**Kick-off: palletizing robot for baled textiles**

A purchasing body for municipal waste authorities is tendering a framework for sorting halls where used textiles are baled and stacked by hand. Back injuries and missing staff drive it. We will offer a jointed-arm palletizing robot with its own bale gripper. With sales to private sorters we plan 400 a year.

**Work**
- Bales weigh up to 45 kg, measure about 600 x 300 x 300 mm and are wrapped in open net. They arrive in pairs, side by side and touching. A tool may enter them by 45 mm at most.
- Rating: 140 kg at the tool face, gripper included, at 2,850 mm from the swing axis.
- Stacks are 2.2 m high with the pallet, at up to 2,400 mm radius, at stations all round the robot.
- 700 bales an hour, two shifts a day.
- Uneven stacks need the load tilted 8° either way, anywhere in the working range.
- The robot draws its own empty pallets into place on the floor: 25 kg, up to 200 N of drag.

**Site**
- Indoors, 5 to 40 °C, with much lint and dust.
- Existing foundations are 1.2 m square.
- Authorities move machines between halls by forklift. The whole machine, gripper included, stays under 1,900 kg.
- Our control cabinet and 6 bar air are available.

**Rules**
- Tool face to ISO 9409-1-125-6-M10, so that authorities can tender other grippers.
- If power or air fails, neither arm nor bales may drop.
- Mechanical stops must hold the swing at full speed and load.
- Bids are scored on upkeep too: wearing parts come from the general trade and are changed on site.

This is a middle-priced machine; downtime costs the buyer more than a small saving.

We machine, weld, cut sheet, paint and assemble in house. Regular suppliers cast, forge, mould, cut gears, harden, grind and build electronics.

**Design reasoning**

**How high the shoulder must stand**

I start with the worst placing: a bale carried over a finished layer, so the gripper's underside is at 2.5 m and 2,400 mm out. The gripper and flange put the wrist centre 538 mm above that underside, at about 3,040 mm. I choose a lower arm of 1,130 mm and a forearm of 1,660 mm, whose wrist lies 150 mm above the elbow's line. With the elbow opened to 137° they span 2,610 mm. The shoulder is 240 mm ahead of the swing axis, which gives the 2,850 mm.

With the shoulder 1,680 mm above the floor, that worst point is 2,551 mm away, and I reach it. On a robot bolted straight to the foundation the shoulder would be at 680 mm and the point 3,200 mm away. Longer arms would cure that, but every joint would pay for them. A welded stand 1,000 mm high is cheaper. It has four 100 x 100 x 8 legs, rails and two end panels, and its top is faced after welding so that the base sits flat.

**Keeping the elbow's moment off the shoulder motor**

A motor at the elbow is the obvious layout. At full reach, though, the load and a 50 kg wrist alone put 190 x 9.81 x 2.61 = 4,860 N m on the shoulder. The reducer I have in mind is rated at 4,900, and the arms aren't counted yet. So I put both drives at the shoulder, facing each other. The right one turns the lower arm. The left one turns a 390 mm crank, and a rear link as long as the lower arm carries that motion to the forearm's tail.

The shoulder then carries the forearm's weight only as if it hung at the elbow. With the lower arm level and my mass estimates, (140 + 50 + 110) x 9.81 x 1.13 = 3,330 N m. The arm itself adds about 830 and the link 200, so 4,360 in all. The motor gives 30 x 201 x 0.85 = 5,130, which the reducer limits to 4,900. The crank's drive holds 190 x 9.81 x 1.667 = 3,110 N m plus the forearm's small unbalance, against 30 x 171 x 0.85 = 4,360.

At full reach the crank's effective lever is 277 mm, so the link pulls with about 11 kN. A 6217 bearing between the two hubs passes this force across directly, so it needn't go round through the turret's cheeks.

**Tilting the load**

Levelling rods would keep the flange horizontal without a motor, but they can't tilt it. I drive the wrist instead, which makes five axes. The pitch range is 132°, so 10° each side of plumb is left wherever the forearm stands.

Two 10 kg motors at the wrist would add 330 N m to the crank's load. They go behind the elbow, where they balance. A 70 x 2.5 tube and a 20 mm rod inside it run along the forearm to mitre gears. The tube drives pitch through 121:1. The rod drives the flange through a spur train and 41:1. Pitch gives 800 N m continuously; the load hanging about 0.6 m under the wrist and tilted 10° asks for 140 at rest. Swung at full speed and reach it pulls outward with 140 x 2.44² x 2.85 x 0.6 = 1,425 N m, within the drive's 2,000 peak. The flange drive gives 380 N m. The long shafts slide in keyed front ends, because the aluminium forearm grows more than they do.

The tube is a compromise. It turns at 2,700 rpm, and I estimate that it whirls at 3,400. A middle bearing would raise that but would need a seat deep in the casting. I leave it out and will test.

**A full turn with a hard end**

Stations all round call for ±180°, and a fixed stop would take away its own width. A finger on the base, pushed 23° aside by a dog on the turret, lets the turret pass 180° and stops it at 183°. Behind the finger stands a steel sleeve on each side. The loaded arm and its motor carry about 6.5 kJ at 140°/s. A sleeve of 50 mm with a 38 mm bore yields at 829 mm² x 235 MPa = 195 kN, so 30 mm of folding takes nearly 6 kJ and the dog's rubbing the rest. The sleeve is then replaced. Rubber buffers stop the other two main axes.

The swing motor works through 24 and 76 teeth and a hollow 50:1 reducer, 158:1 in all: 4,000 N m steady, 8,000 at peak. That energy means about 2,180 kg m². A 120° swing in 2 s needs about 4,570 N m while speeding up and slowing down. With two such swings in a 9 s cycle the root mean square is 3,050.

**Castings and other made pieces**

At 400 a year patterns pay for themselves. Base, turret, lower arm, crank, link and wrist housing are sand-cast ductile iron. The base in particular must bear the stop's blow without cracking. Elbow casing, forearm and wrist body are A356, since each kilogram out there costs the shoulder 11 N m. The forearm is 172 mm across near its root with 12 mm walls; the load and wrist stress it to about 12 MPa at rest. Draft, cored hollows and machined pads follow from the process.

Pins and most shafts are turned and ground, and the spur gears are hobbed and case-hardened. Flat covers are laser-cut sheet. Motors, reducers, bearings, seals and cylinders are bought.

**Holding a bale by its top**

The net leaks, so suction fails, and touching bales leave no room for clamps along their long sides. Two heads 300 mm apart each push two rows of 16 tines into a bale, slanted toward each other at 50° to its face. They stick out 48 mm, which is 37 mm deep. Two bales load 64 tines with 14 N each. On a slanted tine without friction that is 14 / cos 50° = 22 N across it; even at the tip this bends a 6 mm tine to only about 50 MPa. Drawn back through the acetal guide plate, the tines let go and the plate strips the bale off.

The plate grows about 0.6 mm at each end over 20 K, so its slots leave 2 mm each way, and each tine bar floats on its piston rod or rods. Bistable valves and check valves hold the tines without power or air. Two hooks at one side draw the pallet. Its drag presses their heels against a beam, so the small hook cylinder carries none of it.

**Lines, assembly and service**

The arm's lines rise through a 70 mm pipe on the swing axis and are clamped above it, so the twist stays in the pipe. Those for the forearm loop into the lower arm, pass the elbow and reach the wrist motors. User wires and air continue on top of the forearm. A free hose loop serves the gripper.

I assemble from the floor up: stand, then base and turret with the swing reducer, then both hubs lowered between the rings and the shoulder reducers slid in from outside. The forearm and wrist are built on the bench and hung in the lower arm's fork on the elbow pin. The rear link then closes the parallelogram, and covers and gripper come last. Lip seals close the joints, and each gear room has a nipple and an outlet plug.

**Check against the brief**

- 140 kg at 2,850 mm: met on static torque, by 11% at the shoulder with estimated masses. Two 45 kg bales and the gripper make about 130 kg.
- 2.2 m stacks at 2,400 mm, all round: met, with a full bale's height to lift over and about 60 mm to spare at the forearm's upper limit.
- Tilt 8°: met toward and away from the robot, 10°; five axes can't tilt the load sideways, and the buyer must be asked whether stacks need it.
- 700 bales an hour: about 9 s a pair gives 800; to be tested, as is two-shift life.
- Entry into the bale: met, 37 of 45 mm. Whether tines that deep hold 45 kg in a fast swing isn't shown; their hold must be measured on netted bales before release.
- Pallet drawing: to be tested on worn pallets.
- Foundation: met, the floor plate is 900 x 840. A metre up, the fork pockets' plates reach 1,168 mm across, so they stay over it. Whether the concrete bears the anchors' pull has to be worked out.
- Mass: about 1,630 kg, met by estimate.
- Forklift: partly met, and still to be tested. An ordinary truck's fork carriage is about 1,040 mm wide. Pockets 200 mm wide and outside the eye bolts would be 1,036 mm apart between centres, and 120 mm forks in them would span at least 1,088. So the pockets are 160 mm wide and stand next to their bolts, 868 mm apart, with the eye bolts outside them. The forks then span 868 + 120 = 988 mm. How steadily the machine rides on them has still to be worked out.
- Tool face: met, with six M10 threads and a 10 mm dowel hole on a 125 mm circle, round an 80 mm bore.
- Power or air loss: met. The shoulder's brake holds 42 x 201 = 8,400 N m against 4,360, the crank's 42 x 171 = 7,180 against little over 3,110, and the pitch motor's 12 x 1.27 x 121 = 1,840 against 140.
- Swing stop: to be tested by crushing sleeves.
- Upkeep: partly met. Most bearings and seals and the cylinders are trade sizes; reducers are a specialist's, and tines and guide plates are our own. The tines are pressed into blind holes, so a worn row is changed together with its bar. Drawings of all three go with the machine, so that any local shop can make them; whether the buyer accepts that, and the reducers, must be asked.
- Lint and 5 to 40 °C: to be tested. A fan on the swing motor would draw lint, and packed round a hot motor lint can catch fire, so the motor has none. Lint settles on all five motors even so: they will need cleaning, and the controller stops the drives when any one's thermostat trips. A run at 40 °C must show whether the swing motor bears its 3,050 N m without a fan or must be larger.
- Price: not costed.

Two more weak spots: the tube's whirling margin, and a gap of only 3 mm between neck flange and wrist housing at the end of pitch. If the tube whirls, it needs the middle bearing or a slower pitch. The housing's hollow is left as cast, so I must work out whether casting tolerances close the gap; if they do, the hollow must be deeper or machined.

Open points:

- Whether the swing motor bears its work at 40 °C: holds up release.
- How steadily the machine rides on a truck's forks: holds up release.
- Whether the tines hold a 45 kg bale in a fast swing: holds up release.

design.py (build123d, millimetres) builds the pieces and their assembly, and ends with product, the parts list, where each made piece names the folder of its shop programs. Its other words: bodies: what moves as one, the first standing still; joins: how the copies of a body hold; joints: a tree, each at 0 in the pose drawn; stops: copies that meet at the end of a range; loops: pins that close a linkage; couples: gears, screws, belts and cables; followers: pushed along until they touch; springs: their two ends; cables: drawn only; order: each copy with the way it comes from, and how far; show: about six seconds of the product at work; stands: false if it is held, hung or bolted down; mounted: what a wall, door or bench holds; pushed: stays until it is moved on; carries: the load of its use; yearly: how many are made in a year; spec: the ratings, loads, sizes and flows of such a product; drives: what moves each axis; tools: tool points with their payload; tolerances: datums, sizes and fits that matter, by piece. Part 1 of 6:

FILE: design.py
"""Five-axis palletizing robot, 140 kg payload and 2,850 mm reach, on a pedestal and with a twin needle gripper for bales.

The arm reaches toward -x. Its left side, with the crank and the rear link, is -y.
"""

import math
from functools import cache
from typing import NamedTuple

from build123d import *


# ---------------------------------------------------------------- Axes and pose

PEDESTAL_HEIGHT = 1000
SHOULDER_X, SHOULDER_Z = -240, 680  # J2 from the swing axis and from the base's underside
ARM_LENGTH = 1130  # lower arm and rear link
CRANK_LENGTH = 390  # crank and the forearm's tail
TAIL_DIP = 3  # degrees between the tail and the forearm's tube
FOREARM_LENGTH, TUBE_RISE = 1660, 150  # wrist centre from the elbow, along and across the tube
FLANGE_DROP = 210  # tool face below the wrist centre
LINK_Y = -100  # middle plane of the rear link

SWING, LEAN, DROOP, GRIPPER_TURN = 35, 13.5, 47, 47
SWING_LIMIT, FLANGE_LIMIT = 180, 360
FLANGE_ZERO = 180  # the gripper's turn at the middle of J5's range, where its hoses hang unwound
OVERTRAVEL = 3  # degrees from the end of a range to its buffer
LEAN_LIMITS = (-55, 100)  # lower arm, forward from upright
DROOP_LIMITS = (-10, 102)  # forearm's tube below level, which the crank sets against the turret
ELBOW_LIMITS = (25, 137)  # between the lower arm and the line to the wrist centre
TILT = 10  # of the flange, each side of plumb, wherever J3 stands
PITCH_LIMITS = (90 - DROOP_LIMITS[1] - TILT, 90 - DROOP_LIMITS[0] + TILT)  # flange axis, down from the forearm's line

SNUG, PRESS, TIGHT, SHRINK = 0.01, 0.02, 0.03, 0.08  # interference: k5 or M7; m5; n6, p6 or P7; s6, the housing warmed to 120 C
SLIP, PILOT_PLAY = 0.04, 0.1  # clearance: off a spigot; added to a milled seat for a bought unit's spigot
SLIDE = 0.02  # clearance: g6, off a seat that slides through a bearing's ring
FLOAT, SHIM = 1, 1  # room behind a bearing that doesn't locate its shaft; a shim pack, chosen at assembly
LEAD_IN = 0.5  # chamfer on bores, spigots and shaft ends
DRAFT = 1.5
PITCHES = {3: 0.5, 4: 0.7, 5: 0.8, 6: 1, 8: 1.25, 10: 1.5, 12: 1.75, 16: 2, 20: 2.5}
CLEARANCE_HOLES = {3: 3.4, 4: 4.5, 5: 5.5, 6: 6.6, 8: 9, 10: 11, 12: 13.5, 16: 17.5, 20: 22}
COUNTERBORES = {4: 8, 5: 10, 6: 11, 8: 15, 10: 18, 12: 20, 16: 26, 20: 33}
DOWEL, DOWEL_LENGTH = 10, 24  # ISO 2338
DIAMOND_LAND, DIAMOND_WIDTH = 2, 7  # a dowel or spigot locates each joint, and a diamond pin only clocks it: their distance may be 0.1 off
GAUGE_PIN = 8  # the mastering pin, which lines up two reamed holes across a joint
PORT_BOSS = 24  # round a grease port
CIRCLIPS = {  # DIN 472, by bore: thickness, groove, lug, width, gap, grams
    47: (1.75, 49.5, 6.4, 4.4, 7.2, 6.1), 52: (2, 55, 6.7, 4.7, 7.6, 8.8), 68: (2.5, 71, 7.8, 6.1, 8.6, 19), 95: (3, 98.5, 8.8, 8.1, 10, 40)}
CIRCLIP_PLAY = 0.15
O_RINGS = {  # bore, cord
    "Swing": (400, 3), "Swing carrier": (250, 3), "Pipe": (95, 3), "Shoulder": (270, 3), "Carrier": (230, 3),
    "Motor seat": (130, 2), "Main motor": (115, 2), "Wrist motor": (110, 2)}
SQUEEZED, FACE_GROOVE = 0.8, 4  # of an O-ring's cord; the width of the groove for a 3 mm one

# ---------------------------------------------------------------- Features

UP, DOWN, LEFT, RIGHT, FRONT, REAR = (0, 0, 1), (0, 0, -1), (0, -1, 0), (0, 1, 0), (-1, 0, 0), (1, 0, 0)
STANDING = (Align.CENTER, Align.CENTER, Align.MIN)
HANGING = (Align.CENTER, Align.CENTER, Align.MAX)
CENTRE = [(0, 0)]


def on(way, x=0, y=0, z=0):
    """The plane of a face that looks that way. Its own x is the piece's x, or y on front and rear faces."""
    return Plane((x, y, z), x_dir=RIGHT if way[0] else REAR, z_dir=way)


def polar(radius, angle):
    return radius * math.cos(math.radians(angle)), radius * math.sin(math.radians(angle))


def bolt_circle(diameter, count, first=0):
    return [polar(diameter / 2, first + 360 * k / count) for k in range(count)]


def bolt_arcs(diameter, count, pitch, middles):
    return [polar(diameter / 2, middle + pitch * (k - (count - 1) / 2)) for middle in middles for k in range(count)]


def grid(us, vs):
    return [(u, v) for u in us for v in vs]


def both(*values):
    return [side * value for value in values for side in (-1, 1)]


class Holes(NamedTuple):
    """Like holes in one face. steps: (diameter, depth from the face), the widest first."""

    name: str
    plane: Plane
    steps: list
    spots: list = CENTRE
    kind: str = "seat"  # a bored seat with a lead-in, or drilled, tapped, reamed, countersunk, milled, groove, face groove, rim
    pitch: float = 0
    pointed: bool = False  # the drill's cone is drawn
    width: float = FACE_GROOVE  # of a face groove


def tapped(name, plane, size, depth, spots=CENTRE, through=False, pitch=None):
    pitch = pitch or PITCHES[size]
    steps = [(size, depth)] if through else [(size, depth), (round(size - pitch + 0.01, 1), depth + math.ceil(2 * pitch))]
    return Holes(name, plane, steps, spots, "tapped", pitch)


def dowel_holes(plane, spots, depth=DOWEL_LENGTH / 2 + 2, pointed=False):
    return Holes("dowel holes", plane, [(DOWEL, depth)], spots, "reamed", pointed=pointed)


def gauge_hole(plane, spot, depth, pointed=False, size=GAUGE_PIN):
    return Holes("mastering hole", plane, [(size, depth)], [spot], "reamed", pointed=pointed)


def circlip_groove(bearing_face, bore, spots=CENTRE):
    thickness, groove = CIRCLIPS[bore][:2]
    return Holes("circlip groove", bearing_face.offset(thickness + CIRCLIP_PLAY), [(groove, thickness + CIRCLIP_PLAY)], spots, "groove")


def face_groove(plane, ring):
    bore, cord = O_RINGS[ring]
    return Holes("O-ring groove", plane, [(bore + cord + FACE_GROOVE, gland(ring)[1])], kind="face groove")


def rim_chamfer(plane, diameter):
    """Breaks the edge round a faced boss."""
    return Holes("rim", plane, [(diameter, LEAD_IN)], kind="rim")


def gland(ring):
    """(diameter, depth) of the recess round a spigot in which a flange squeezes that O-ring."""
    bore, cord = O_RINGS[ring]
    return round(bore + 2.7 * cord, 1), round(SQUEEZED * cord, 1)


class Screws(NamedTuple):
    """A pattern of screws, and the holes that it needs. grip: from the joint face to under the heads."""

    name: str
    size: int
    length: int
    grip: float
    spots: list
    standard: str = "ISO4762"

    def threads(self, plane, through=0):
        depth = through or math.ceil(self.length - self.grip + 2 * PITCHES[self.size])
        return tapped(f"{self.name} threads", plane, self.size, depth, self.spots, bool(through))

    def holes(self, plane, sunk=0):
        """Through the clamped piece; plane is its joint face, looking toward the heads."""
        steps = [(COUNTERBORES[self.size], sunk)] if sunk else []
        steps.append((CLEARANCE_HOLES[self.size], self.grip + sunk))
        kind = "countersunk" if self.standard == "ISO10642" else "drilled"
        return Holes(f"{self.name} holes", plane.offset(self.grip + sunk), steps, self.spots, kind)

    def fitted(self, *joint_faces):
        screw = make_screw(self.standard, self.size, self.length)
        return [face * Pos(u, v, self.grip) * screw for face in joint_faces for u, v in self.spots]


COUNTERSINK = 13.6  # ISO 10642 M6


def cut(*features):
    """Cuts holes and seats into the piece that is being built."""
    for holes in features:
        mouth = holes.steps[0][0] / 2
        if holes.kind == "face groove":
            extrude(holes.plane * (disc(2 * mouth) - disc(2 * (mouth - holes.width))), -holes.steps[0][1], mode=Mode.SUBTRACT)
            continue
        if holes.kind == "rim":
            add(spun([(mouth + LEAD_IN, -2 * LEAD_IN), (mouth + LEAD_IN, LEAD_IN), (mouth - 2 * LEAD_IN, LEAD_IN)], holes.plane), mode=Mode.SUBTRACT)
            continue
        flare = {"seat": LEAD_IN, "countersunk": COUNTERSINK / 2 - mouth}.get(holes.kind)
        with Locations(*[holes.plane.location * Pos(spot) for spot in holes.spots]):
            for diameter, depth in holes.steps:
                Cylinder(diameter / 2, depth, align=HANGING, mode=Mode.SUBTRACT)
            if flare:
                Cone(mouth, mouth + flare, flare, align=HANGING, mode=Mode.SUBTRACT)
            if holes.pointed:
                with Locations((0, 0, -depth)):
                    Cone(0, diameter / 2, 0.3 * diameter, align=HANGING, mode=Mode.SUBTRACT)


def rod(diameter, start, end, plane=Plane.XY, mode=Mode.ADD):
    with Locations(plane.offset(start)):
        Cylinder(diameter / 2, end - start, align=STANDING, mode=mode)


def roots(builder, z):
    """The edges round whatever stands on the level face at that height."""
    floors = builder.faces().filter_by(Plane.XY).filter_by_position(Axis.Z, z - 0.1, z + 0.1)
    return [edge for floor in floors for wire in floor.inner_wires() for edge in wire.edges()]


def outline(*corners):
    """A face through corners (u, v) or (u, v, radius), anticlockwise."""
    points, turns = [Vector(c[0], c[1]) for c in corners], []
    for k, (corner, here) in enumerate(zip(corners, points)):
        back, ahead = (points[k - 1] - here).normalized(), (points[(k + 1) % len(points)] - here).normalized()
        radius, half = sum(corner[2:]), math.acos(back.dot(ahead)) / 2
        leg, crown = radius / math.tan(half), radius / math.sin(half) - radius
        turns.append([here + back * leg, here + (back + ahead).normalized() * crown, here + ahead * leg] if radius else [here])
    with BuildLine() as line:
        for last, turn in zip(turns[-1:] + turns, turns):
            if (turn[0] - last[-1]).length > 1e-6:
                Line(last[-1], turn[0])
            if len(turn) == 3:
                ThreePointArc(*turn)
    return Face(line.wire())


def patch(u0, u1, v0, v1, radius=0):
    return outline((u0, v0, radius), (u1, v0, radius), (u1, v1, radius), (u0, v1, radius))


def disc(diameter, u=0, v=0):
    return Face(Wire.make_circle(diameter / 2, Plane((u, v, 0))))


def slab(face, along, start, end, edges=(0, 0), draft=0):
    """An outline extruded along "x" (drawn in y, z), "y" (in x, z) or "z" (in x, y), with the edge radii of its two ends."""
    plane, way = {"x": (Plane.YZ, 1), "y": (Plane.XZ, -1), "z": (Plane.XY, 1)}[along]
    with BuildPart() as body:
        extrude(face, abs(end - start), taper=draft)
        for index, radius in zip((0, -1), edges):
            if radius:
                fillet(body.faces().sort_by(Axis.Z)[index].edges(), radius)
    upright = body.part if way * (end - start) > 0 else body.part.mirror(Plane.XY)
    return plane.offset(way * start) * upright


def spun(corners, plane=Plane.XY):
    """An outline in (radius, height) revolved about the plane's normal."""
    with BuildPart() as body:
        revolve(Plane.XZ * outline(*corners), Axis.Z)
    return plane * body.part


class Turned(NamedTuple):
    """A stepped round piece along z. Steps are (diameter, z at which it ends), from start upward."""

    outside: list
    inside: list = []
    start: float = 0
    edge: float = LEAD_IN
    ramps: dict = {}  # z at which an outside step ends: the length of a cone down to the next, which leads a seal's lip on

    def contour(self, steps, side):
        """(radius, z) along the outside (side 1) or the bore (side -1), with every proud edge chamfered."""
        points, low = [], self.start
        for k, (diameter, high) in enumerate(steps):
            r, c = diameter / 2, self.edge if side > 0 else min(self.edge, LEAD_IN)
            proud = [r and c and (not 0 <= n < len(steps) or side * (diameter - steps[n][0]) > 2 * c) for n in (k - 1, k + 1)]
            points += [(r - side * c, low), (r, low + c)] if proud[0] else [(r, low)]
            if side > 0 and high in self.ramps:
                points += [(r, high - self.ramps[high])]
            else:
                points += [(r, high - c), (r - side * c, high)] if proud[1] else [(r, high)]
            low = high
        return points

    def solid(self):
        return spun(self.contour(self.outside, 1) + self.contour(self.inside or [(0, self.outside[-1][1])], -1)[::-1])


class KeySeat(NamedTuple):
    """A round-ended slot in the +x side of a shaft that lies along z."""

    diameter: float
    middle: float
    width: float
    length: float
    depth: float

    @property
    def plane(self):
        return Plane(((self.diameter + TIGHT) / 2, 0, self.middle), x_dir=UP, z_dir=REAR)

    @property
    def face(self):
        return self.plane * patch(*both(self.length / 2, self.width / 2), self.width / 2)


class Key(NamedTuple):
    """DIN 6885 A, with the depths of its seats in shaft and hub."""

    name: str
    width: float
    height: float
    length: float
    in_shaft: float
    in_hub: float

    def seat(self, diameter, start):
        return KeySeat(diameter, start + self.length / 2, self.width - PRESS, self.length, self.in_shaft)  # P9

    def slot(self, diameter, end, depth):
        """Open at a sleeve's end, so that the sleeve slides over the key."""
        return KeySeat(diameter, end, self.width + PRESS, 2 * SLOT_LENGTH, depth)

    def way(self, bore):
        return self.width, bore / 2 + self.in_hub


SMALL_KEY, MEDIUM_KEY, LARGE_KEY = Key("Key", 5, 5, 25, 3, 2.3), Key("Medium key", 6, 6, 20, 3.5, 2.8), Key("Large key", 12, 8, 22, 5, 3.3)
SLOT_LENGTH = 32


def key_seats(*seats):
    for seat in seats:
        extrude(seat.face, -seat.depth, mode=Mode.SUBTRACT)


class Clip(NamedTuple):
    """A rubber-lined clamp, and the diameters of the lines that lie round its lining"""

    name: str
    bore: float
    lines: tuple

    @property
    def height(self):
        return self.bore / 2 + 2.8

    @property
    def reach(self):
        return self.bore / 2 + 16

    def lane(self, k):
        shares = [math.asin(line / (self.bore - line)) for line in self.lines]
        return polar((self.bore - self.lines[k]) / 2, 360 * (sum(shares[:k]) + shares[k] / 2) / sum(shares))


ARM_CLIP, HOSE_CLIP = Clip("Harness clip", 28, (11, 8, 10, 8, 11, 8)), Clip("Hose clip", 20, (10, 10))
POWER_CLIP, SIGNAL_CLIP = Clip("Power clip", 35, (14, 11, 14, 11, 14)), Clip("Signal clip", 26, (10, 8, 8, 5, 8, 8, 8))  # the 5 mm place is spare, and one more line fills the middle
LEAD_CLIP, CLIP_POST = Clip("Lead clip", 22, (14, 8)), (30, 10)  # for a main motor's leads; the height and the stud of its post


class Buffer(NamedTuple):
    """A solid polyurethane block on a stud."""

    name: str
    diameter: float
    height: float
    stud: int
    stud_length: float

    def thread(self, seat):
        return tapped("buffer thread", seat, self.stud, self.stud_length + 2)


OPENING_BUFFER, SHOULDER_BUFFER = Buffer("Opening buffer", 50, 25, 10, 16), Buffer("Shoulder buffer", 80, 50, 12, 18)
CRANK_BUFFER = Buffer("Crank buffer", 63, 25, 10, 16)

# ---------------------------------------------------------------- Screw patterns
# Every screw goes in with thread-locker, which also seals the threads that open into a grease room; it isn't drawn

ANCHOR_HOLE, ANCHOR_SPOTS = 24, grid(both(410), both(380, 130))
BASE_BOLTS = Screws("Base bolt", 20, 80, 55, grid(both(165, 285), both(278)))
POCKET_BOLTS = Screws("Pocket bolt", 16, 60, 25, grid((-6, 54), both(20)))
PANEL_SCREWS = Screws("Panel screw", 6, 16, 6, grid(both(250, 100), [24, 200]))
SWING_CARRIER_BOLTS = Screws("Swing carrier bolt", 16, 70, 48, bolt_circle(280, 12))
SWING_CASE_BOLTS = Screws("Swing case bolt", 12, 40, 22, bolt_arcs(432, 8, 18, (0, 180)))
CENTRE_GEAR_SCREWS = Screws("Centre gear screw", 8, 30, 17, bolt_circle(135, 6))
SWING_MOTOR_BOLTS = Screws("Swing motor bolt", 12, 40, 20, bolt_circle(200, 4, 45))
BRACKET_SCREWS = Screws("Bracket screw", 8, 16, 4, grid([-84], (84, 122)))
DOG_BOLTS = Screws("Stop dog bolt", 12, 35, 11, grid([-11], both(13, 39)))
SLEEVE_SCREW = Screws("Crush sleeve screw", 8, 20, 5, CENTRE)
BLANKING_SCREWS = Screws("Blanking screw", 6, 10, 0, grid(both(9), [0]))  # in two spare threads under each grommet
POST_STUD = Screws("Post stud", 16, 50, 27, CENTRE, "ISO4026")
CRANK_POST_STUD = Screws("Crank post stud", 12, 40, 20, CENTRE, "ISO4026")
SHOULDER_BOLTS = Screws("Shoulder bolt", 12, 50, 28, bolt_arcs(330, 7, 25, both(90)))
CARRIER_BOLTS = Screws("Carrier bolt", 16, 90, 68, bolt_circle(200, 12, 15))
SEAT_SCREWS = Screws("Motor seat screw", 10, 25, 10, bolt_arcs(202, 3, 16, range(0, 360, 90)))
SHOULDER_MOTOR_BOLTS = Screws("Shoulder motor bolt", 12, 45, 30, SWING_MOTOR_BOLTS.spots)
INPUT_BOLT = Screws("Input gear bolt", 8, 35, 22, CENTRE)
WRIST_PINION_SCREW = Screws("Wrist pinion screw", 6, 20, 6, CENTRE, "ISO10642")
ARM_COVER_SCREWS = Screws("Arm cover screw", 6, 12, 2, grid(both(47), [-150, 0, 150]), "ISO7380")
ELBOW_CAP_SCREWS = Screws("Elbow cap screw", 6, 20, 6, bolt_circle(140, 6), "ISO10642")
LINK_CAP_SCREWS = Screws("Link cap screw", 6, 20, 6, bolt_circle(86, 4, 45), "ISO10642")
FOREARM_BOLTS = Screws("Forearm bolt", 12, 45, 21, grid(both(104), range(-80, 81, 40)))
WRIST_BOLTS = Screws("Wrist bolt", 10, 35, 18, bolt_circle(150, 10, 18))
MOTOR_PLATE_SCREWS = Screws("Motor plate screw", 8, 25, 11, grid([-104, 0, 104], [-66]) + grid([-115, 0, 115], [84]))
WRIST_MOTOR_BOLTS = Screws("Wrist motor bolt", 8, 30, 14, bolt_circle(145, 4, 45))
PITCH_CARRIER_BOLTS = Screws("Pitch carrier bolt", 8, 80, 64, bolt_arcs(118, 8, 16, both(90)))
PITCH_CASE_BOLTS = Screws("Pitch case bolt", 8, 35, 20, bolt_circle(186, 12, 15))
PITCH_COVER_SCREWS = Screws("Pitch cover screw", 5, 25, 17, bolt_circle(149, 8, 22.5))
GEAR_COVER_SCREWS = Screws("Gear cover screw", 6, 35, 23, grid(both(50), [25, 75, 125]) + [(0, -52)])
ROLL_CASE_BOLTS = Screws("Roll case bolt", 8, 35, 22, bolt_arcs(197, 6, 18, (0, 180)))
FLANGE_BOLTS = Screws("Flange bolt", 8, 20, 7, bolt_circle(104, 12, 15))
TOOL_BOLTS = Screws("Tool bolt", 10, 35, 20, bolt_circle(125, 6, 30))  # ISO 9409-1-125-6-M10
CLIP_SCREW = Screws("Clip screw", 6, 12, 2, CENTRE)
TOOL_DOWEL = bolt_circle(125, 1)
PITCH_CARRIER_DOWEL, FLANGE_DOWEL = bolt_circle(118, 1, 14), bolt_circle(60, 1)
MOTOR_PLATE_DOWELS = grid(both(58), [84])
FOREARM_DOWELS, WRIST_DOWELS = bolt_circle(240, 2, 55), grid(both(75), [0])  # in place of spigots


def grease_port(plane, depth, spots=CENTRE):
    return Holes("grease port", plane, [(10, 11), (9, depth)], spots, "tapped", 1)


# ---------------------------------------------------------------- Base: z = 0 underneath, +x toward the connectors

BASE_HALF, BASE_DECK, BASE_WALL, BASE_CEILING = 250, 150, 22, 122
BASE_BOSS, BASE_TOP, CARRIER_Z = 410, 178, 170
FOOT_X, FOOT_Y, FOOT_PAD_Y, FOOT_TOP = (140, 310), (170, 308), (256, 302), BASE_BOLTS.grip - 4
TONGUE_HALF, TONGUE_END = 42, 352  # under a fork pocket's outer bolts
BASE_DOWEL, BASE_DOWELS = (16, 50), [(285, 228), (-285, -228)]  # ISO 2338
BOX_X, BOX_HALF, BOX_TOWER, BOX_SADDLE, BOX_TOP, BOX_FLOOR = (322, 432), 262, 86, 175, 212, 12
SWING_CARRIER, SWING_CASE, SWING_FLANGE = 340, 400, 460
PIPE, PIPE_BORE, PIPE_FLANGE, PIPE_FLANGE_DEPTH = 80, 70, O_RINGS["Pipe"][0], 8
POCKET_X, POCKET_Y = 225, 278  # the fork pockets' bolts
POCKET_SEATS = [Plane((x, y, BASE_BOLTS.grip), x_dir=(0, y, 0), z_dir=UP) for x, y in grid(both(POCKET_X), both(POCKET_Y))]
PANEL_FACE = on(REAR, x=BOX_X[1])
# J1's stop is a finger that the turret's dog swings aside, so that the turret makes a whole turn and no more; a spring centres it again.
# In an overrun it folds up a steel sleeve, at about 200 kN over 30 mm. That and the dog's rubbing take the 6.5 kJ of the loaded arm and its
# motor at full speed, within 14 degrees. The sleeve is then renewed.
STOP_SEAT, STOP_HUB, STOP_NOSE, STOP_HALF, STOP_THICKNESS, STOP_SWING = on(UP, x=360, z=BASE_TOP), 75, 155, 16, 46, 23
STOP_BUSH, STOP_END_PLAY, STOP_SHANK, STOP_BOSS = (45, 51, 45), 1, 40, (78, 42)
STOP_ARM, SLEEVE, SLEEVE_BORE, SLEEVE_LENGTH, SLEEVE_BULGE = 84, 50, 38, 56, 68  # the sleeves: from the pivot, their sizes, and the room to fold in
SLEEVE_SEATS = [
    Plane(STOP_SEAT.location * Rot(0, 0, -side * STOP_SWING) * on((0, -side, 0), -STOP_ARM, side * (STOP_HALF + SLEEVE_LENGTH), STOP_THICKNESS / 2).location)
    for side in both(1)
]
STOP_LUG, STOP_LUG_HALF = [(14, -60), (14, -52), (0, -38), (0, 27), (-24, 27, 20), (-92, -14, 12), (-92, -60)], 32  # along the sleeve and upward
ANCHOR, ANCHOR_LENGTH, ANCHOR_NECK, ANCHOR_ARM, ANCHOR_X, STOP_SPRING_Z = 6, 30, (4, 3), 72, 222, 164  # the spring's two pins
BASE_ANCHOR_HOLE = Holes("anchor hole", on(UP, ANCHOR_X, z=BASE_DECK), [(ANCHOR, 14)], kind="reamed", pointed=True)
DRAIN_CHANNEL = Holes("grease channel", on(UP, z=CARRIER_Z), [(238, 15)], kind="face groove", width=14)  # under the carrier's grease ways
SWING_DRAIN = Plane(Rot(0, 0, 15) * on(FRONT, x=-217, z=160).location)
TOWER_THREADS = tapped("equipment threads", on(UP, z=BOX_TOP), 8, 12, grid([400], both(150, 200)))
BASE_LUG_TOP, SWING_GAUGE_OUT, SWING_MASTERED_AT = 186, 262, 40
TUNNEL_CEILING = BASE_CEILING - 6
BASE_CLIP_SEATS = [Plane((260, y, TUNNEL_CEILING), x_dir=RIGHT, z_dir=DOWN) for y in (-60, 20)]  # power, signals
BASE_JIG_HOLES = [
    *[CLIP_SCREW.threads(seat) for seat in BASE_CLIP_SEATS], *[SLEEVE_SCREW.threads(seat) for seat in SLEEVE_SEATS], BASE_ANCHOR_HOLE, grease_port(SWING_DRAIN, 100), TOWER_THREADS]
BASE_HOLES = [
    Holes("reducer seat", on(UP, z=BASE_TOP), [(SWING_CARRIER + PILOT_PLAY, BASE_TOP - CARRIER_Z)]),
    Holes("pipe seat", on(UP, z=CARRIER_Z), [gland("Pipe"), (PIPE_FLANGE, PIPE_FLANGE_DEPTH), (PIPE_BORE, CARRIER_Z - BASE_CEILING + 2)]),
    face_groove(on(UP, z=CARRIER_Z), "Swing carrier"),
    DRAIN_CHANNEL,
    SWING_CARRIER_BOLTS.holes(on(DOWN, z=CARRIER_Z), sunk=2),
    BASE_BOLTS.holes(on(DOWN, z=BASE_BOLTS.grip)),
    *[POCKET_BOLTS.threads(seat) for seat in POCKET_SEATS],
    Holes("dowel holes", on(DOWN), [(BASE_DOWEL[0], FOOT_TOP)], [(x, -y) for x, y in BASE_DOWELS], "reamed"),
    gauge_hole(on(UP, z=BASE_LUG_TOP), polar(SWING_GAUGE_OUT, 90 + SWING_MASTERED_AT), 20),
    Holes("stop pivot seat", STOP_SEAT, [(STOP_SHANK, STOP_BOSS[1])]),
    PANEL_SCREWS.threads(PANEL_FACE),
]


def box_outline(wall):
    """The connector box from behind: two towers with a saddle between them."""
    side, tower, floor, saddle, top = BOX_HALF - wall, BOX_TOWER + wall, BOX_FLOOR + wall, BOX_SADDLE - wall, BOX_TOP - wall
    half = [(side, floor, 10), (side, top, 12), (tower, top, 12), (tower, saddle, 12)]
    return outline(*half, *[(-y, z, r) for y, z, r in half[::-1]])


def base_casting():
    room = BASE_HALF - BASE_WALL
    with BuildPart() as base:
        add(slab(patch(*both(BASE_HALF, BASE_HALF), 60), "z", 0, BASE_DECK, (0, 16), 3))
        add(slab(disc(BASE_BOSS), "z", BASE_DECK - 5, BASE_TOP, draft=3))
        fillet(roots(base, BASE_DECK), 10)
        for sx, sy in grid(both(1), both(1)):
            xs, ys, pad = (sorted(s * v for v in span) for s, span in ((sx, FOOT_X), (sy, FOOT_Y), (sy, FOOT_PAD_Y)))
            add(slab(patch(*xs, *ys, 14), "z", 0, FOOT_TOP, (0, 3), DRAFT))
            add(slab(patch(sx * POCKET_X - TONGUE_HALF, sx * POCKET_X + TONGUE_HALF, *sorted((sy * POCKET_Y, sy * TONGUE_END)), 12), "z", 0, BASE_BOLTS.grip))
            add(slab(patch(xs[0] + 6, xs[1] - 6, *pad, 10), "z", BASE_BOLTS.grip - 6, BASE_BOLTS.grip, draft=3))
        add(slab(patch(200, BOX_X[0] + 10, *both(195), 14), "z", 0, BASE_DECK - 4, (0, 8), 2))  # cable tunnel
        add(slab(box_outline(0), "x", *BOX_X, (8, 0)))
        for seat in SLEEVE_SEATS:
            rod(SLEEVE_BULGE, -2, SLEEVE_LENGTH, seat, Mode.SUBTRACT)
            add(Plane(seat.origin, x_dir=seat.z_dir) * slab(outline(*STOP_LUG), "y", *both(STOP_LUG_HALF), (4, 4)))
        add(slab(patch(BOX_X[0] + 40, BOX_X[1] - 26, BOX_FLOOR + 12, BASE_DECK, 6), "y", *both(BOX_HALF + 3)))  # pads on the box's sides
        for y in both(205):  # lugs, and their buttresses on the front feet
            add(slab(patch(-205, -105, y - 24, y + 24, 12), "z", BASE_DECK - 20, BASE_LUG_TOP, (0, 6), 4))
            add(slab(patch(-272, -190, y - 30, y + 30, 14), "z", FOOT_TOP - 4, BASE_DECK + 4, (0, 6), 2))
        rod(PORT_BOSS, -20, 0, SWING_DRAIN)
        add(slab(patch(*both(room, room), 40), "z", 0, BASE_CEILING - 2, (0, 12), 3), mode=Mode.SUBTRACT)
        add(slab(patch(180, BOX_X[0] + 40, *both(170), 16), "z", 0, TUNNEL_CEILING, (0, 8), 2), mode=Mode.SUBTRACT)
        add(slab(box_outline(BASE_WALL), "x", BOX_X[0] + 16, BOX_X[1], (6, 0)), mode=Mode.SUBTRACT)
        add(STOP_SEAT * slab(disc(STOP_BOSS[0]), "z", 0, -STOP_BOSS[1], (0, 5)))
    return base.part


def make_base():
    with BuildPart() as base:
        add(base_casting())
        cut(*BASE_HOLES, *BASE_JIG_HOLES)
    return base.part


# ---------------------------------------------------------------- Turret: on the swing axis, heights as in the base

SKIRT, SKIRT_Z, DRUM, DRUM_TOP, DRUM_WALL, TUB_FLOOR = 580, (260, 300), 536, 419, 16, 328
CHEEK_Y, RING, RING_Y = (180, 208), 374, (157, 214)
CHEEK = [(-276, 297, 12), (150, 297), (150, DRUM_TOP), (85, DRUM_TOP, 70), (-70, 690), (-400, 690), (-385, 500, 300), (-335, 370, 200)]
FRONT_WEB = [(-274, 300), (-215, 300), (-215, 322), (-262, 322, 20), (-316, 385, 100), (-335, 432, 6), (-355, 426, 6), (-332, 372, 100)]
SWING_FLANGE_Z, GEAR_ROOF, GEAR_DECK = 288, 375, 398
SWING_MOTOR_OUT, SWING_MOTOR_ANGLE, SWING_MOTOR_Z = 150, 33, 425  # to the right, so that the crank passes
MAIN_PILOT = 114.3
SHOULDER_CASE, SHOULDER_FLANGE, SHOULDER_FLANGE_WIDTH, SHOULDER_CARRIER = 304, 352, 20, 250
HUB, HUB_Y, CARRIER_Y = 340, 136, 106  # the lower arm's and the crank's hubs
GROMMET_AT, GROMMET_HOLE = (-123, 468), 44
CLAMP_SEATS = [on(way, GROMMET_AT[0], way[1] * CHEEK_Y[1], 420) for way in (LEFT, RIGHT)]
LABEL_PAD, CHEEK_RECESS, RECESS_Y = (-6, 42, 408, 468, 4), (62, 142, 325, 372, 10), 194
CHEEK_PADS, PAD_Y = [(-310, -217, 372, 467), (-156, -70, 343, 389)], 213
PAD_HOLES = grid((-292, -236), (389, 445)) + grid((-134, -90), [364])
SWING_MOTOR_SEAT = Plane(Rot(0, 0, SWING_MOTOR_ANGLE) * Pos(SWING_MOTOR_OUT, 0, SWING_MOTOR_Z))
RING_FACES = [on(LEFT, SHOULDER_X, -RING_Y[1], SHOULDER_Z), on(RIGHT, SHOULDER_X, RING_Y[1], SHOULDER_Z)]
PLATE_GAP = 1  # the reducer's flange stands proud of the ring, so that the plate clamps it alone
RING_RIMS = [face.offset(-PLATE_GAP) for face in RING_FACES]
SHELF = Plane(Pos(-310, 0, 449) * Rot(0, -24, 0))  # the lower arm's front meets two buffers on it, past J2's forward limit
SHELF_SEATS = [SHELF.shift_origin(SHELF.origin + (0, y, 0)) for y in (-18, 66)]
POST_SEAT, POST, POST_HEIGHT = on(UP, -27, 103, SWING_MOTOR_Z), 66, 208  # for the buffer at J2's backward limit
CRANK_POST_SEAT, CRANK_POST_HEIGHT = on(UP, 2, -114, SWING_MOTOR_Z), 45  # for the buffer under the crank, at J3's upper limit
LEAD_CLIP_SEATS = [  # J1, J2, J3: each motor's leads are clamped as they leave the pipe
    Plane(Pos(*polar(out, angle), SWING_MOTOR_Z) * Rot(0, 0, angle + turned) * Pos(LEAD_CLIP.reach, 0)) for out, angle, turned in ((66, -32, -90), (64, 143, 72), (68, 226, -90))]
DOG_SEAT, DOG_DOWEL, DOG_DOWELS = on(DOWN, x=-262, z=SKIRT_Z[0] - 7), (16, 40), grid([10], both(39))  # the dowels take the blow, shut in blind holes
DOG_DOWEL_SEAT = 23
DOG_DOWEL_OUT = DOG_DOWEL[1] - DOG_DOWEL_SEAT
SKIRT_SOLE, SKIRT_FEET = on(DOWN, z=SKIRT_Z[0] - 18), bolt_arcs(524, 2, 51, [180])  # the casting stands on two feet and its deeper step
SKIRT_STEPS = [(2, -96, -44, SKIRT_Z[0] - 9), (4, -62, -46, SKIRT_SOLE.origin.Z)]  # inset on the diameter, angles, underside
SHOULDER_GAUGE = polar(161, 78)  # in line with the hubs' holes when the lower arm is upright and the crank level
SWING_INLET = on(UP, 62, -84, SWING_MOTOR_Z)  # the grease leaves by the drain in the base; the outlet here vents the gear room
SWING_OUTLET, OUTLET_LENGTH = on(LEFT, 82, -RECESS_Y, 340), 102
TURRET_HOLES = [
    Holes("flange recess", on(DOWN, z=SKIRT_Z[0]), [(SWING_FLANGE + 6, SWING_FLANGE_Z - SKIRT_Z[0])]),
    Holes("reducer seat", on(DOWN, z=SWING_FLANGE_Z), [gland("Swing"), (SWING_CASE + PILOT_PLAY, 20)]),
    Holes("gear bearing seat", on(DOWN, z=GEAR_ROOF), [(125 - SNUG, 13 + FLOAT), (114, 17), (PIPE + 6, 41)]),
    SWING_CASE_BOLTS.threads(on(DOWN, z=SWING_FLANGE_Z)),
    Holes("seal seat", on(UP, z=SWING_MOTOR_Z), [(100, 11)]),
    Holes("motor seat", SWING_MOTOR_SEAT, [gland("Main motor"), (MAIN_PILOT + PILOT_PLAY, 8), (90, SWING_MOTOR_Z - GEAR_DECK + 8)]),
    SWING_MOTOR_BOLTS.threads(SWING_MOTOR_SEAT),
    BRACKET_SCREWS.threads(on(UP, z=SWING_MOTOR_Z)),
    POST_STUD.threads(POST_SEAT),
    CRANK_POST_STUD.threads(CRANK_POST_SEAT),
    *[CLIP_SCREW.threads(seat) for seat in LEAD_CLIP_SEATS],
    DOG_BOLTS.threads(DOG_SEAT),
    Holes("dowel holes", DOG_SEAT, [(DOG_DOWEL[0], DOG_DOWEL_SEAT + 1)], DOG_DOWELS, "reamed"),
    gauge_hole(on(DOWN, z=SKIRT_Z[0]), (0, -SWING_GAUGE_OUT), SKIRT_Z[1] - SKIRT_Z[0]),
    grease_port(SWING_INLET, SWING_MOTOR_Z - GEAR_ROOF),
    *[Holes("flange recess", face, [(SHOULDER_FLANGE + 1, SHOULDER_FLANGE_WIDTH - PLATE_GAP)]) for face in RING_RIMS],
    *[Holes("reducer seat", face.offset(-SHOULDER_FLANGE_WIDTH), [(SHOULDER_CASE + PILOT_PLAY, RING_Y[1] - RING_Y[0] - SHOULDER_FLANGE_WIDTH)]) for face in RING_FACES],
    *[SHOULDER_BOLTS.threads(face.offset(-SHOULDER_FLANGE_WIDTH)) for face in RING_FACES],
    *[gauge_hole(face.offset(-SHOULDER_FLANGE_WIDTH), SHOULDER_GAUGE, RING_Y[1] - RING_Y[0] - SHOULDER_FLANGE_WIDTH) for face in RING_FACES],
    *[rim_chamfer(face, RING) for face in RING_RIMS],
]
PAD_THREADS = [tapped("pad threads", on(way, y=way[1] * PAD_Y), 10, 16, [(x, -way[1] * z) for x, z in PAD_HOLES]) for way in (LEFT, RIGHT)]
TURRET_JIG_HOLES = [
    *PAD_THREADS, *[SHOULDER_BUFFER.thread(seat) for seat in SHELF_SEATS], *[BLANKING_SCREWS.threads(seat) for seat in CLAMP_SEATS], grease_port(SWING_OUTLET, OUTLET_LENGTH)]


def turret_casting():
    with BuildPart() as turret:
        add(slab(disc(DRUM) & patch(*both(DRUM, CHEEK_Y[1] - 1)), "z", SKIRT_Z[1] - 5, DRUM_TOP + 1, (0, 5)))
        add(slab(disc(DRUM - 2 * DRUM_WALL) & patch(*both(DRUM, CHEEK_Y[0] + 2)), "z", TUB_FLOOR, DRUM_TOP + 1, (8, 0)), mode=Mode.SUBTRACT)
        add(slab(disc(SKIRT), "z", *SKIRT_Z, (0, 10)))
        for inset, first, last, z in SKIRT_STEPS:
            add(slab((disc(SKIRT - inset) - disc(SKIRT - 74 + inset)) & outline((0, 0), polar(SKIRT, first), polar(SKIRT, last)), "z", SKIRT_Z[0] + 2, z))
        add(DOG_SEAT * slab(patch(-22, 26, -52, 52, 12) - disc(SWING_FLANGE + 24, -DOG_SEAT.origin.X), "z", 0, -10))
        for foot in SKIRT_FEET:
            add(SKIRT_SOLE * slab(disc(28, *foot), "z", 0, -20))
        add(SHELF * slab(outline((-43, -30), (-28, -66), (43, -32, 12), (43, 0), (-43, 0)), "y", -61, 109))
        add(slab(outline(*FRONT_WEB), "y", *both(CHEEK_Y[0] + 8)))
        for side in both(1):
            add(slab(outline(*CHEEK), "y", side * CHEEK_Y[0], side * CHEEK_Y[1], (5, 6)))
            add(slab(disc(RING, SHOULDER_X, SHOULDER_Z), "y", side * RING_Y[0], side * (RING_Y[1] - PLATE_GAP), (6, 0)))
            for pad in CHEEK_PADS:
                add(slab(patch(*pad, 10), "y", side * (CHEEK_Y[1] - 2), side * PAD_Y, draft=15))
            add(slab(patch(*LABEL_PAD), "y", side * CHEEK_Y[1], side * (CHEEK_Y[1] + 2), draft=15))
            add(slab(patch(*CHEEK_RECESS), "y", side * RECESS_Y, side * RING_Y[1], (5, 0)), mode=Mode.SUBTRACT)
        # The housing over the swing gears, with the pad for motor, seal and bracket
        add(slab(disc(290), "z", TUB_FLOOR - 5, GEAR_DECK, (0, 16)))
        add(slab(patch(58, 240, *both(92), 20).rotate(Axis.Z, SWING_MOTOR_ANGLE), "z", TUB_FLOOR - 5, SWING_MOTOR_Z))
        add(slab(patch(-102, 80, *both(104), 24), "z", GEAR_DECK - 10, SWING_MOTOR_Z))
        add(slab(patch(-104, 30, 56, 142, 14), "z", TUB_FLOOR - 5, SWING_MOTOR_Z))
        add(CRANK_POST_SEAT * slab(disc(POST + 6), "z", 0, TUB_FLOOR - 5 - SWING_MOTOR_Z))
        add(SWING_OUTLET * slab(patch(-13, 13, -26, 13, 10), "z", -4, -OUTLET_LENGTH - 14))  # the vent's duct
        add(slab(disc(254) + disc(88, *polar(SWING_MOTOR_OUT, SWING_MOTOR_ANGLE)), "z", SKIRT_Z[0], GEAR_ROOF), mode=Mode.SUBTRACT)
        add(slab(patch(84, 224, *both(76), 24).rotate(Axis.Z, SWING_MOTOR_ANGLE), "z", TUB_FLOOR - 2, GEAR_DECK - 8, (6, 6)), mode=Mode.SUBTRACT)
        add(slab(disc(GROMMET_HOLE, *GROMMET_AT), "y", *both(RING_Y[1])), mode=Mode.SUBTRACT)
    return turret.part


def make_turret():
    with BuildPart() as turret:
        add(turret_casting())
        cut(*TURRET_HOLES, *TURRET_JIG_HOLES)
    return turret.part


# ---------------------------------------------------------------- Lower arm: from the shoulder axis along +z

ARM_ROWS = [  # z, front, back, half width
    (-70, -105, 60, 100), (30, -138, 78, 114), (130, -160, 62, 128), (230, -176, 40, 133), (330, -186, 26, 128),
    (430, -191, 18, 117), (530, -191, 15, 112), (630, -186, 14, 114), (730, -173, 19, 132), (830, -149, 32, 160),
    (930, -128, 46, 169), (1030, -107, 62, 169), (1080, -95, 71, 169), (1130, -83, 80, 169),
]
ARM_WALL, ARM_CORNER = 14, 18
FORK_Y, FORK_EYE = (127, 173), 172
FORK_FLOOR = [(-220, 990), (100, 820), (100, 1250), (-220, 1250)]
ARM_HUB_LEFT, CRANK_HUB_BACK, CRANK_NECK_Y = -60, -66, -80
ARM_COVER_FACE, ARM_COVER_SIZE = on(REAR, x=27, z=555), (116, 330)
ARM_WINDOWS = [(35, 200, 690), (55, 752, 826)]  # half width, from, to
ARM_LUG, ARM_LUG_Y = [(20, 150), (95, 165, 10), (122, 208, 10), (20, 385)], (62, 128)  # it meets the buffer on the post
ARM_CLIP_SEAT = Plane((104, ARM_LUG_Y[0], 206), x_dir=(1, 0, 0.25), z_dir=LEFT)
ARM_BOSSES = [(-78, 960), (0, 960)]
EAR_BOSS_FACE, EAR_BOSSES = on(REAR, x=66, z=1005), grid(both(145), [0])
CRANK_SQUARE = 90 - TAIL_DIP + math.degrees(math.atan2(TUBE_RISE, FOREARM_LENGTH))  # the elbow's angle when the crank is square to the lower arm
ARM_BLOCK = Rot(0, ELBOW_LIMITS[1] + OVERTRAVEL - CRANK_SQUARE, 0)  # the crank's dog meets it when the elbow opens too far
FORK_FACES = [on(LEFT, y=-FORK_Y[1], z=ARM_LENGTH), on(RIGHT, y=FORK_Y[1], z=ARM_LENGTH)]
ELBOW_SEAL_Y, ELBOW_BEARING_Y = 130, 166
# A ball bearing joins the two hubs, so that the rear link's force goes from one to the other and not round by the turret's cheeks
HUB_BEARING = (85, 150, 28)  # 6217: pressed into the crank; its inner ring, on which the load stands still, slides onto the trunnion
ARM_TRUNNION = Turned([(100, -CRANK_HUB_BACK), (HUB_BEARING[0] - SLIDE, HUB_BEARING[2] - CRANK_HUB_BACK)], start=-ARM_HUB_LEFT - 2)
HUB_OUTLET_ANGLE, HUB_OUTLET_Y, HUB_OUTLET_SPAN, HUB_SUMP = -60, 86, (86, 164), (176, 3)  # the spent grease leaves between two carrier bolts
HUB_OUTLETS = {
    way: grease_port(Plane(Rot(0, -HUB_OUTLET_ANGLE, 0) * on(REAR, HUB_OUTLET_SPAN[1], way[1] * HUB_OUTLET_Y).location), HUB_OUTLET_SPAN[1] - HUB_OUTLET_SPAN[0])
    for way in (LEFT, RIGHT)
}


def hub_sump(way):
    face = on(way, y=way[1] * CARRIER_Y)
    spot = polar(HUB_OUTLET_SPAN[0] - 2, -way[1] * HUB_OUTLET_ANGLE)
    return [Holes("grease sump", face, [HUB_SUMP], kind="face groove", width=20), Holes("grease way", face, [(10, CARRIER_Y - HUB_OUTLET_Y + 5)], [spot], "drilled")]


LOWER_ARM_HOLES = [
    Holes("carrier seat", on(RIGHT, y=HUB_Y), [(SHOULDER_CARRIER + PILOT_PLAY, HUB_Y - CARRIER_Y)]),
    CARRIER_BOLTS.threads(on(RIGHT, y=CARRIER_Y)),
    face_groove(on(RIGHT, y=CARRIER_Y), "Carrier"),
    *hub_sump(RIGHT),
    gauge_hole(on(RIGHT, y=HUB_Y), SHOULDER_GAUGE, 16),
    *[Holes("elbow bearing seat", face, [(110 - TIGHT, 32), (100, FORK_Y[1] - ELBOW_SEAL_Y), (86, FORK_Y[1] - FORK_Y[0])]) for face in FORK_FACES],
    *[ELBOW_CAP_SCREWS.threads(face) for face in FORK_FACES],
    tapped("equipment threads", on(RIGHT, y=FORK_Y[1]), 10, 16, [(x, -z) for x, z in ARM_BOSSES]),
    ARM_COVER_SCREWS.threads(ARM_COVER_FACE),
    rim_chamfer(on(RIGHT, y=HUB_Y), HUB),
    *[rim_chamfer(face, FORK_EYE) for face in FORK_FACES],
]
ARM_JIG_HOLES = [CLIP_SCREW.threads(ARM_CLIP_SEAT), tapped("equipment threads", EAR_BOSS_FACE, 6, 10, EAR_BOSSES), HUB_OUTLETS[RIGHT]]


def arm_body(rows, corner):
    with BuildPart() as body:
        loft([Plane.XY.offset(z) * patch(front, back, -half, half, corner) for z, front, back, half in rows])
    return body.part


def crank_relief(wall=0):
    floor = -ARM_HUB_LEFT - wall
    return spun([(0, floor), (228 + wall, floor, 14 + wall), (250 + wall, 150), (0, 150)], on(LEFT))

def lower_arm_casting():
    room = [(z, front + ARM_WALL, back - ARM_WALL, min(half - ARM_WALL, FORK_Y[0] - 6)) for z, front, back, half in ARM_ROWS[2:-1]]
    with BuildPart() as arm:
        add(arm_body(ARM_ROWS, ARM_CORNER))
        add(slab(disc(236), "y", ARM_HUB_LEFT - 10, CARRIER_Y))
        add(spun([(0, 66), (126, 66), (HUB / 2, 100, 10), (HUB / 2, HUB_Y), (0, HUB_Y)], on(RIGHT)))
        add(crank_relief(), mode=Mode.SUBTRACT)
        rod(PORT_BOSS, -30, 0, HUB_OUTLETS[RIGHT].plane)
        add(ARM_BLOCK * slab(outline((-236, 0), (-176, 0), (-172, 50, 8), (-236, 50)), "y", ARM_HUB_LEFT + 2, -124))
        add(slab(disc(FORK_EYE, 0, ARM_LENGTH), "y", *both(FORK_Y[1])))
        add(slab(outline(*ARM_LUG), "y", *ARM_LUG_Y, (6, 6)))
        for boss in ARM_BOSSES:
            add(slab(disc(32, *boss), "y", 160, FORK_Y[1]))
        for boss in EAR_BOSSES:
            add(EAR_BOSS_FACE * slab(disc(24, *boss), "z", -20, 0, (0, 2)))
        with Locations((0, 0, ARM_COVER_FACE.origin.Z)):
            add(slab(patch(*both(*[size / 2 + 2 for size in ARM_COVER_SIZE]), 12), "x", 8, ARM_COVER_FACE.origin.X))
        add(arm_body(room, ARM_CORNER - 6) - crank_relief(ARM_WALL + 4) - slab(disc(HUB + 20), "y", 60, HUB_Y), mode=Mode.SUBTRACT)
        add(slab(outline((-70, -70, 60), (70, -70, 60), (45, 160), (-125, 160)), "y", -38, 54, (10, 10)), mode=Mode.SUBTRACT)  # the hub's hollow
        add(slab(outline(*FORK_FLOOR), "y", *both(FORK_Y[0])), mode=Mode.SUBTRACT)
        for x, z in ((-5, 1015), (-10, 925)):  # lightening pockets inside the fork
            add(slab(patch(x - 18, x + 18, z - 28, z + 28, 17), "y", *both(FORK_Y[0] + 18), (6, 6)), mode=Mode.SUBTRACT)
        for half, low, high in ARM_WINDOWS:
            add(slab(patch(-half, half, low, high, 22), "x", -30, 70), mode=Mode.SUBTRACT)
    return arm.part


def make_lower_arm():
    with BuildPart() as arm:
        add(lower_arm_casting())
        add(on(LEFT) * ARM_TRUNNION.solid())
        cut(*LOWER_ARM_HOLES, *ARM_JIG_HOLES)
    return arm.part


# ---------------------------------------------------------------- Crank (from the shoulder axis along +x) and rear link (along +z)

EYE, EYE_HALF, SLOT_HALF, EAR_HALF = 116, 32, 35, 75  # the link's eye and the forks that take it
PIN_HEAD, PIN_SEAT, PIN_TIP, PIN_RECESS = 60, 40, 32, 4  # only the tip shows
CRANK_SIDE = [(120, -72), (226, -94, 60), (CRANK_LENGTH + EYE / 2, -50, EYE / 2 - 4), (CRANK_LENGTH + EYE / 2, EYE / 2, EYE / 2 - 2), (240, 44, 100), (120, 70)]
CRANK_POCKET = [(200, -72, 7), (330, -62, 7), (246, 2, 7), (204, -18, 7)]
CRANK_HOLLOW = [(176, -118, 6), (215, -134, 20), (335, -134, 6), (335, -66, 6), (292, -66, 20), (242, -98, 20), (176, -98, 6)]
CRANK_LUG = [(228, 14, 4), (298, 34, 4), (290, 62, 4), (220, 42, 4)]
LINK_SIDE = [  # the lower half; the upper is its mirror
    (143, 195, 260), (38, -40), (-42, 38), (22, 130, 130)]
LINK_HALF, LINK_WEB, LINK_POCKET = 24, 14, (43, 122, 240, ARM_LENGTH - 240)


def pin_holes(face):
    """For a link pin that goes in at this face of a fork."""
    seats = Holes("pin seats", face, [(PIN_HEAD, EAR_HALF - SLOT_HALF), (PIN_TIP, 2 * EAR_HALF - PIN_RECESS)])
    return [seats, Holes("pin recess", -face.offset(-2 * EAR_HALF), [(PIN_TIP + 2, PIN_RECESS)]), LINK_CAP_SCREWS.threads(face)]


CRANK_PIN_FACE = on(LEFT, CRANK_LENGTH, LINK_Y - EAR_HALF)
CRANK_HOLES = [
    Holes("carrier seat", on(LEFT, y=-HUB_Y), [(SHOULDER_CARRIER + PILOT_PLAY, HUB_Y - CARRIER_Y)]),
    CARRIER_BOLTS.threads(on(LEFT, y=-CARRIER_Y)),
    face_groove(on(LEFT, y=-CARRIER_Y), "Carrier"),
    *hub_sump(LEFT),
    Holes("hub bearing seat", on(RIGHT, y=CRANK_HUB_BACK), [(HUB_BEARING[1] - SNUG, HUB_BEARING[2] + FLOAT)]),
    gauge_hole(on(LEFT, y=-HUB_Y), SHOULDER_GAUGE, 16),
    *pin_holes(CRANK_PIN_FACE),
]
CLOSING_SEAT = Plane(Pos(257, -82, 35) * Rot(0, -28, 0))  # its buffer meets the lower arm's back when the elbow closes too far
OPENING_SEAT = on(UP, -200, LINK_Y, -OPENING_BUFFER.height)
CRANK_JIG_HOLES = [CRANK_BUFFER.thread(CLOSING_SEAT), OPENING_BUFFER.thread(OPENING_SEAT), HUB_OUTLETS[LEFT]]
LINK_SHOULDER = 3  # half the shoulder between an eye's two bearings
REAR_LINK_HOLES = [
    Holes("bearing seats", on(way, y=way[1] * EYE_HALF), [(80 - TIGHT, EYE_HALF - LINK_SHOULDER), (70, EYE_HALF)], [(0, 0), (0, -way[1] * ARM_LENGTH)])
    for way in (LEFT, RIGHT)
]


def crank_casting():
    near, far = LINK_Y - EAR_HALF, LINK_Y + EAR_HALF
    with BuildPart() as crank:
        add(slab(outline(*CRANK_SIDE), "y", near + 4, far, (6, 6)))
        add(slab(disc(EYE - 6, CRANK_LENGTH), "y", near + 14, near))
        add(slab(outline(*CRANK_LUG), "y", near - 2, near + 50, (3, 3)))
        add(slab(outline((100, CRANK_NECK_Y), (235, CRANK_NECK_Y, 40), (320, far + 4), (100, far + 4)), "z", *both(EYE)), mode=Mode.SUBTRACT)
        add(slab(disc(RING + 10), "y", -HUB_Y + 4, near - 5), mode=Mode.SUBTRACT)  # room for the turret's ring
        add(spun([(0, -CRANK_HUB_BACK), (125, -CRANK_HUB_BACK), (HUB / 2, 100, 10), (HUB / 2, HUB_Y), (0, HUB_Y)], on(LEFT)))
        add(slab(outline((320, -100), (460, -100), (460, 100), (270, 100), (320, 0, 40)), "y", LINK_Y - SLOT_HALF, LINK_Y + SLOT_HALF), mode=Mode.SUBTRACT)
        add(slab(outline(*CRANK_HOLLOW), "z", -55, 10, (4, 4)), mode=Mode.SUBTRACT)
        add(slab(outline(*CRANK_POCKET), "y", near + 26, near, (5, 0)), mode=Mode.SUBTRACT)
        rod(CRANK_BUFFER.diameter + 9, 0, 60, CLOSING_SEAT, Mode.SUBTRACT)
        add(CLOSING_SEAT * slab(disc(CRANK_BUFFER.diameter + 1), "z", 0, -30, (0, 8)))
        add(OPENING_SEAT * slab(outline((-12, -42, 10), (62, -68), (62, 0), (-25, 0)), "y", -28, 22))
        rod(PORT_BOSS, -30, 0, HUB_OUTLETS[LEFT].plane)
    return crank.part


def make_crank():
    with BuildPart() as crank:
        add(crank_casting())
        cut(*CRANK_HOLES, *CRANK_JIG_HOLES)
    return crank.part


def rear_link_casting():
    side = outline(*LINK_SIDE[::-1], *[(x, ARM_LENGTH - z, *r) for x, z, *r in LINK_SIDE])
    with BuildPart() as link:
        add(slab(side, "y", 0, LINK_HALF, (0, 7), 2))
        for z in (0, ARM_LENGTH):
            add(slab(disc(EYE + 2, 0, z), "y", 0, EYE_HALF, draft=2))
        add(slab(patch(*LINK_POCKET, 38), "y", LINK_HALF + 1, LINK_WEB, (0, 4), 15), mode=Mode.SUBTRACT)
        mirror(about=Plane.XZ)
    return link.part


def make_rear_link():
    with BuildPart() as link:
        add(rear_link_casting())
        cut(*REAR_LINK_HOLES)
    return link.part


# ---------------------------------------------------------------- Elbow casing and forearm: from the elbow axis, the wrist toward -x

CASING_HALF, CASING_BOSS_Y, CASING_BOSS = 112, 120, 48
ELBOW_PIN, ELBOW_PIN_SEATS = 60, {LEFT: 64, RIGHT: 62}  # stepped, so that each land is pressed cold through its own seat alone
ROOT_X, ROOT_FLANGE, ROOT_HALF = -50, 290, 119
GEARBOX_X, GEARBOX_HALF, GEARBOX_Z, GEAR_FLOOR_X = (58, 128), 138, (74, 250), 74
GEARBOX_FLANGE, GEARBOX_BULGE = 24, (132, 64)  # half width and half height round the gears
WRIST_MOTOR_Y = 68
TAIL_PIN = polar(CRANK_LENGTH, -TAIL_DIP)
CASING_SIDE = [(-46, -58, 30), (68, -80, 20), (262, -70, 12), (262, -38, 12), (124, 45, 40), (124, TUBE_RISE), (-46, TUBE_RISE)]
CASING_ROOM = [(-20, -95), (64, -95), (64, -60), (235, -52, 4), (108, 32, 20), (108, 58, 10), (42, 58, 10), (42, 215, 12), (-22, 215, 12), (-22, 62), (-27, 52), (-33, 25), (-33, -35)]
TAIL_TOP, TAIL_BLEND_X = 62, GEARBOX_X[1] - 1
TAIL_SIDE = [(118, TAIL_TOP, 8), (150, -5, 80), (250, -76, 30), (448, -78, 57), (448, 38, 57), (200, 44, 80), (176, TAIL_TOP, 10)]
# A web leads the pull in the tail's top into the gearbox flange
TAIL_ROOT = [(106, 100), (106, 50, 30), (160, -4), (160, TAIL_TOP), (TAIL_BLEND_X, TAIL_TOP, 12), (TAIL_BLEND_X, 100)]
TAIL_POCKET = [(182, -8, 7), (254, -50, 7), (302, 16, 7), (190, 20, 7)]
TAIL_HOLLOW = [(165, 25, 6), (275, -48, 10), (326, -48, 10), (326, 25, 10)]
TAIL_SLOT = [(240, -100), (470, -100), (470, 70), (318, 70), (318, -5, 30)]
ROOT_FACE, GEARBOX_FACE = on(FRONT, ROOT_X, 0, TUBE_RISE), on(REAR, GEARBOX_X[1], 0, TUBE_RISE)
TAIL_PIN_FACE = on(RIGHT, TAIL_PIN[0], LINK_Y + EAR_HALF, TAIL_PIN[1])
ROOT_THICKNESS, HARNESS_EXIT = 36, (12, -13)
ELBOW_CLIP_SEAT = on(REAR, ROOT_X + ROOT_THICKNESS, HARNESS_EXIT[1] + ARM_CLIP.reach, 279)
STUB_SEAL_X, STUB_BEARING_X, GUARD, GUARD_BORE, GUARD_X = 43, (52, 67), 70, 56, -32  # a cast sleeve keeps the harness off the shaft
STUB_CIRCLIP_FACE = on(REAR, STUB_BEARING_X[1], 0, TUBE_RISE)
GEARBOX_PORTS = [on(way, 90, way[1] * (GEARBOX_BULGE[0] + 2), TUBE_RISE) for way in (RIGHT, LEFT)]
CASING_BELLY = Plane((CASING_SIDE[1][0], 0, CASING_SIDE[1][1]), x_dir=RIGHT, z_dir=(CASING_SIDE[2][1] - CASING_SIDE[1][1], 0, CASING_SIDE[1][0] - CASING_SIDE[2][0]))
CASING_JIG_HOLES = [
    CLIP_SCREW.threads(ELBOW_CLIP_SEAT),
    tapped("equipment threads", CASING_BELLY, 8, 10, grid([0], (100, 128))), tapped("eye bolt thread", CASING_BELLY, 12, 10, [(0, 168)]),
    *[tapped("equipment thread", on(way, 88, way[1] * CASING_HALF, -54), 8, 12) for way in (LEFT, RIGHT)],
    *[tapped("equipment threads", on(way, ROOT_X + 15, way[1] * ROOT_HALF, TUBE_RISE), 5, 8, grid([0], both(20))) for way in (LEFT, RIGHT)],
]
ELBOW_CASING_HOLES = [
    *[Holes("elbow pin seat", on(way, y=way[1] * CASING_BOSS_Y), [(seat, CASING_BOSS)]) for way, seat in ELBOW_PIN_SEATS.items()],
    Holes("shaft bearing seat", on(REAR, GEAR_FLOOR_X, 0, TUBE_RISE), [(68 - SNUG, GEAR_FLOOR_X - STUB_BEARING_X[0]), (62, GEAR_FLOOR_X - STUB_SEAL_X)]),
    circlip_groove(STUB_CIRCLIP_FACE, 68),
    MOTOR_PLATE_SCREWS.threads(GEARBOX_FACE),
    dowel_holes(GEARBOX_FACE, MOTOR_PLATE_DOWELS),
    FOREARM_BOLTS.threads(ROOT_FACE),
    dowel_holes(ROOT_FACE, FOREARM_DOWELS),
    *pin_holes(TAIL_PIN_FACE),
    *[grease_port(port, 28) for port in GEARBOX_PORTS],
]


def root_flange():
    """A round flange with two flats, so that it passes the fork."""
    lean = ROOT_FLANGE / 2 * math.tan(math.radians(DRAFT))
    half = [(ROOT_HALF - lean, -ROOT_FLANGE / 2 - 1), (ROOT_HALF, 0), (ROOT_HALF - lean, ROOT_FLANGE / 2 + 1)]
    return disc(ROOT_FLANGE, 0, TUBE_RISE) & outline(*[(side * y, TUBE_RISE + side * z) for side in (1, -1) for y, z in half])
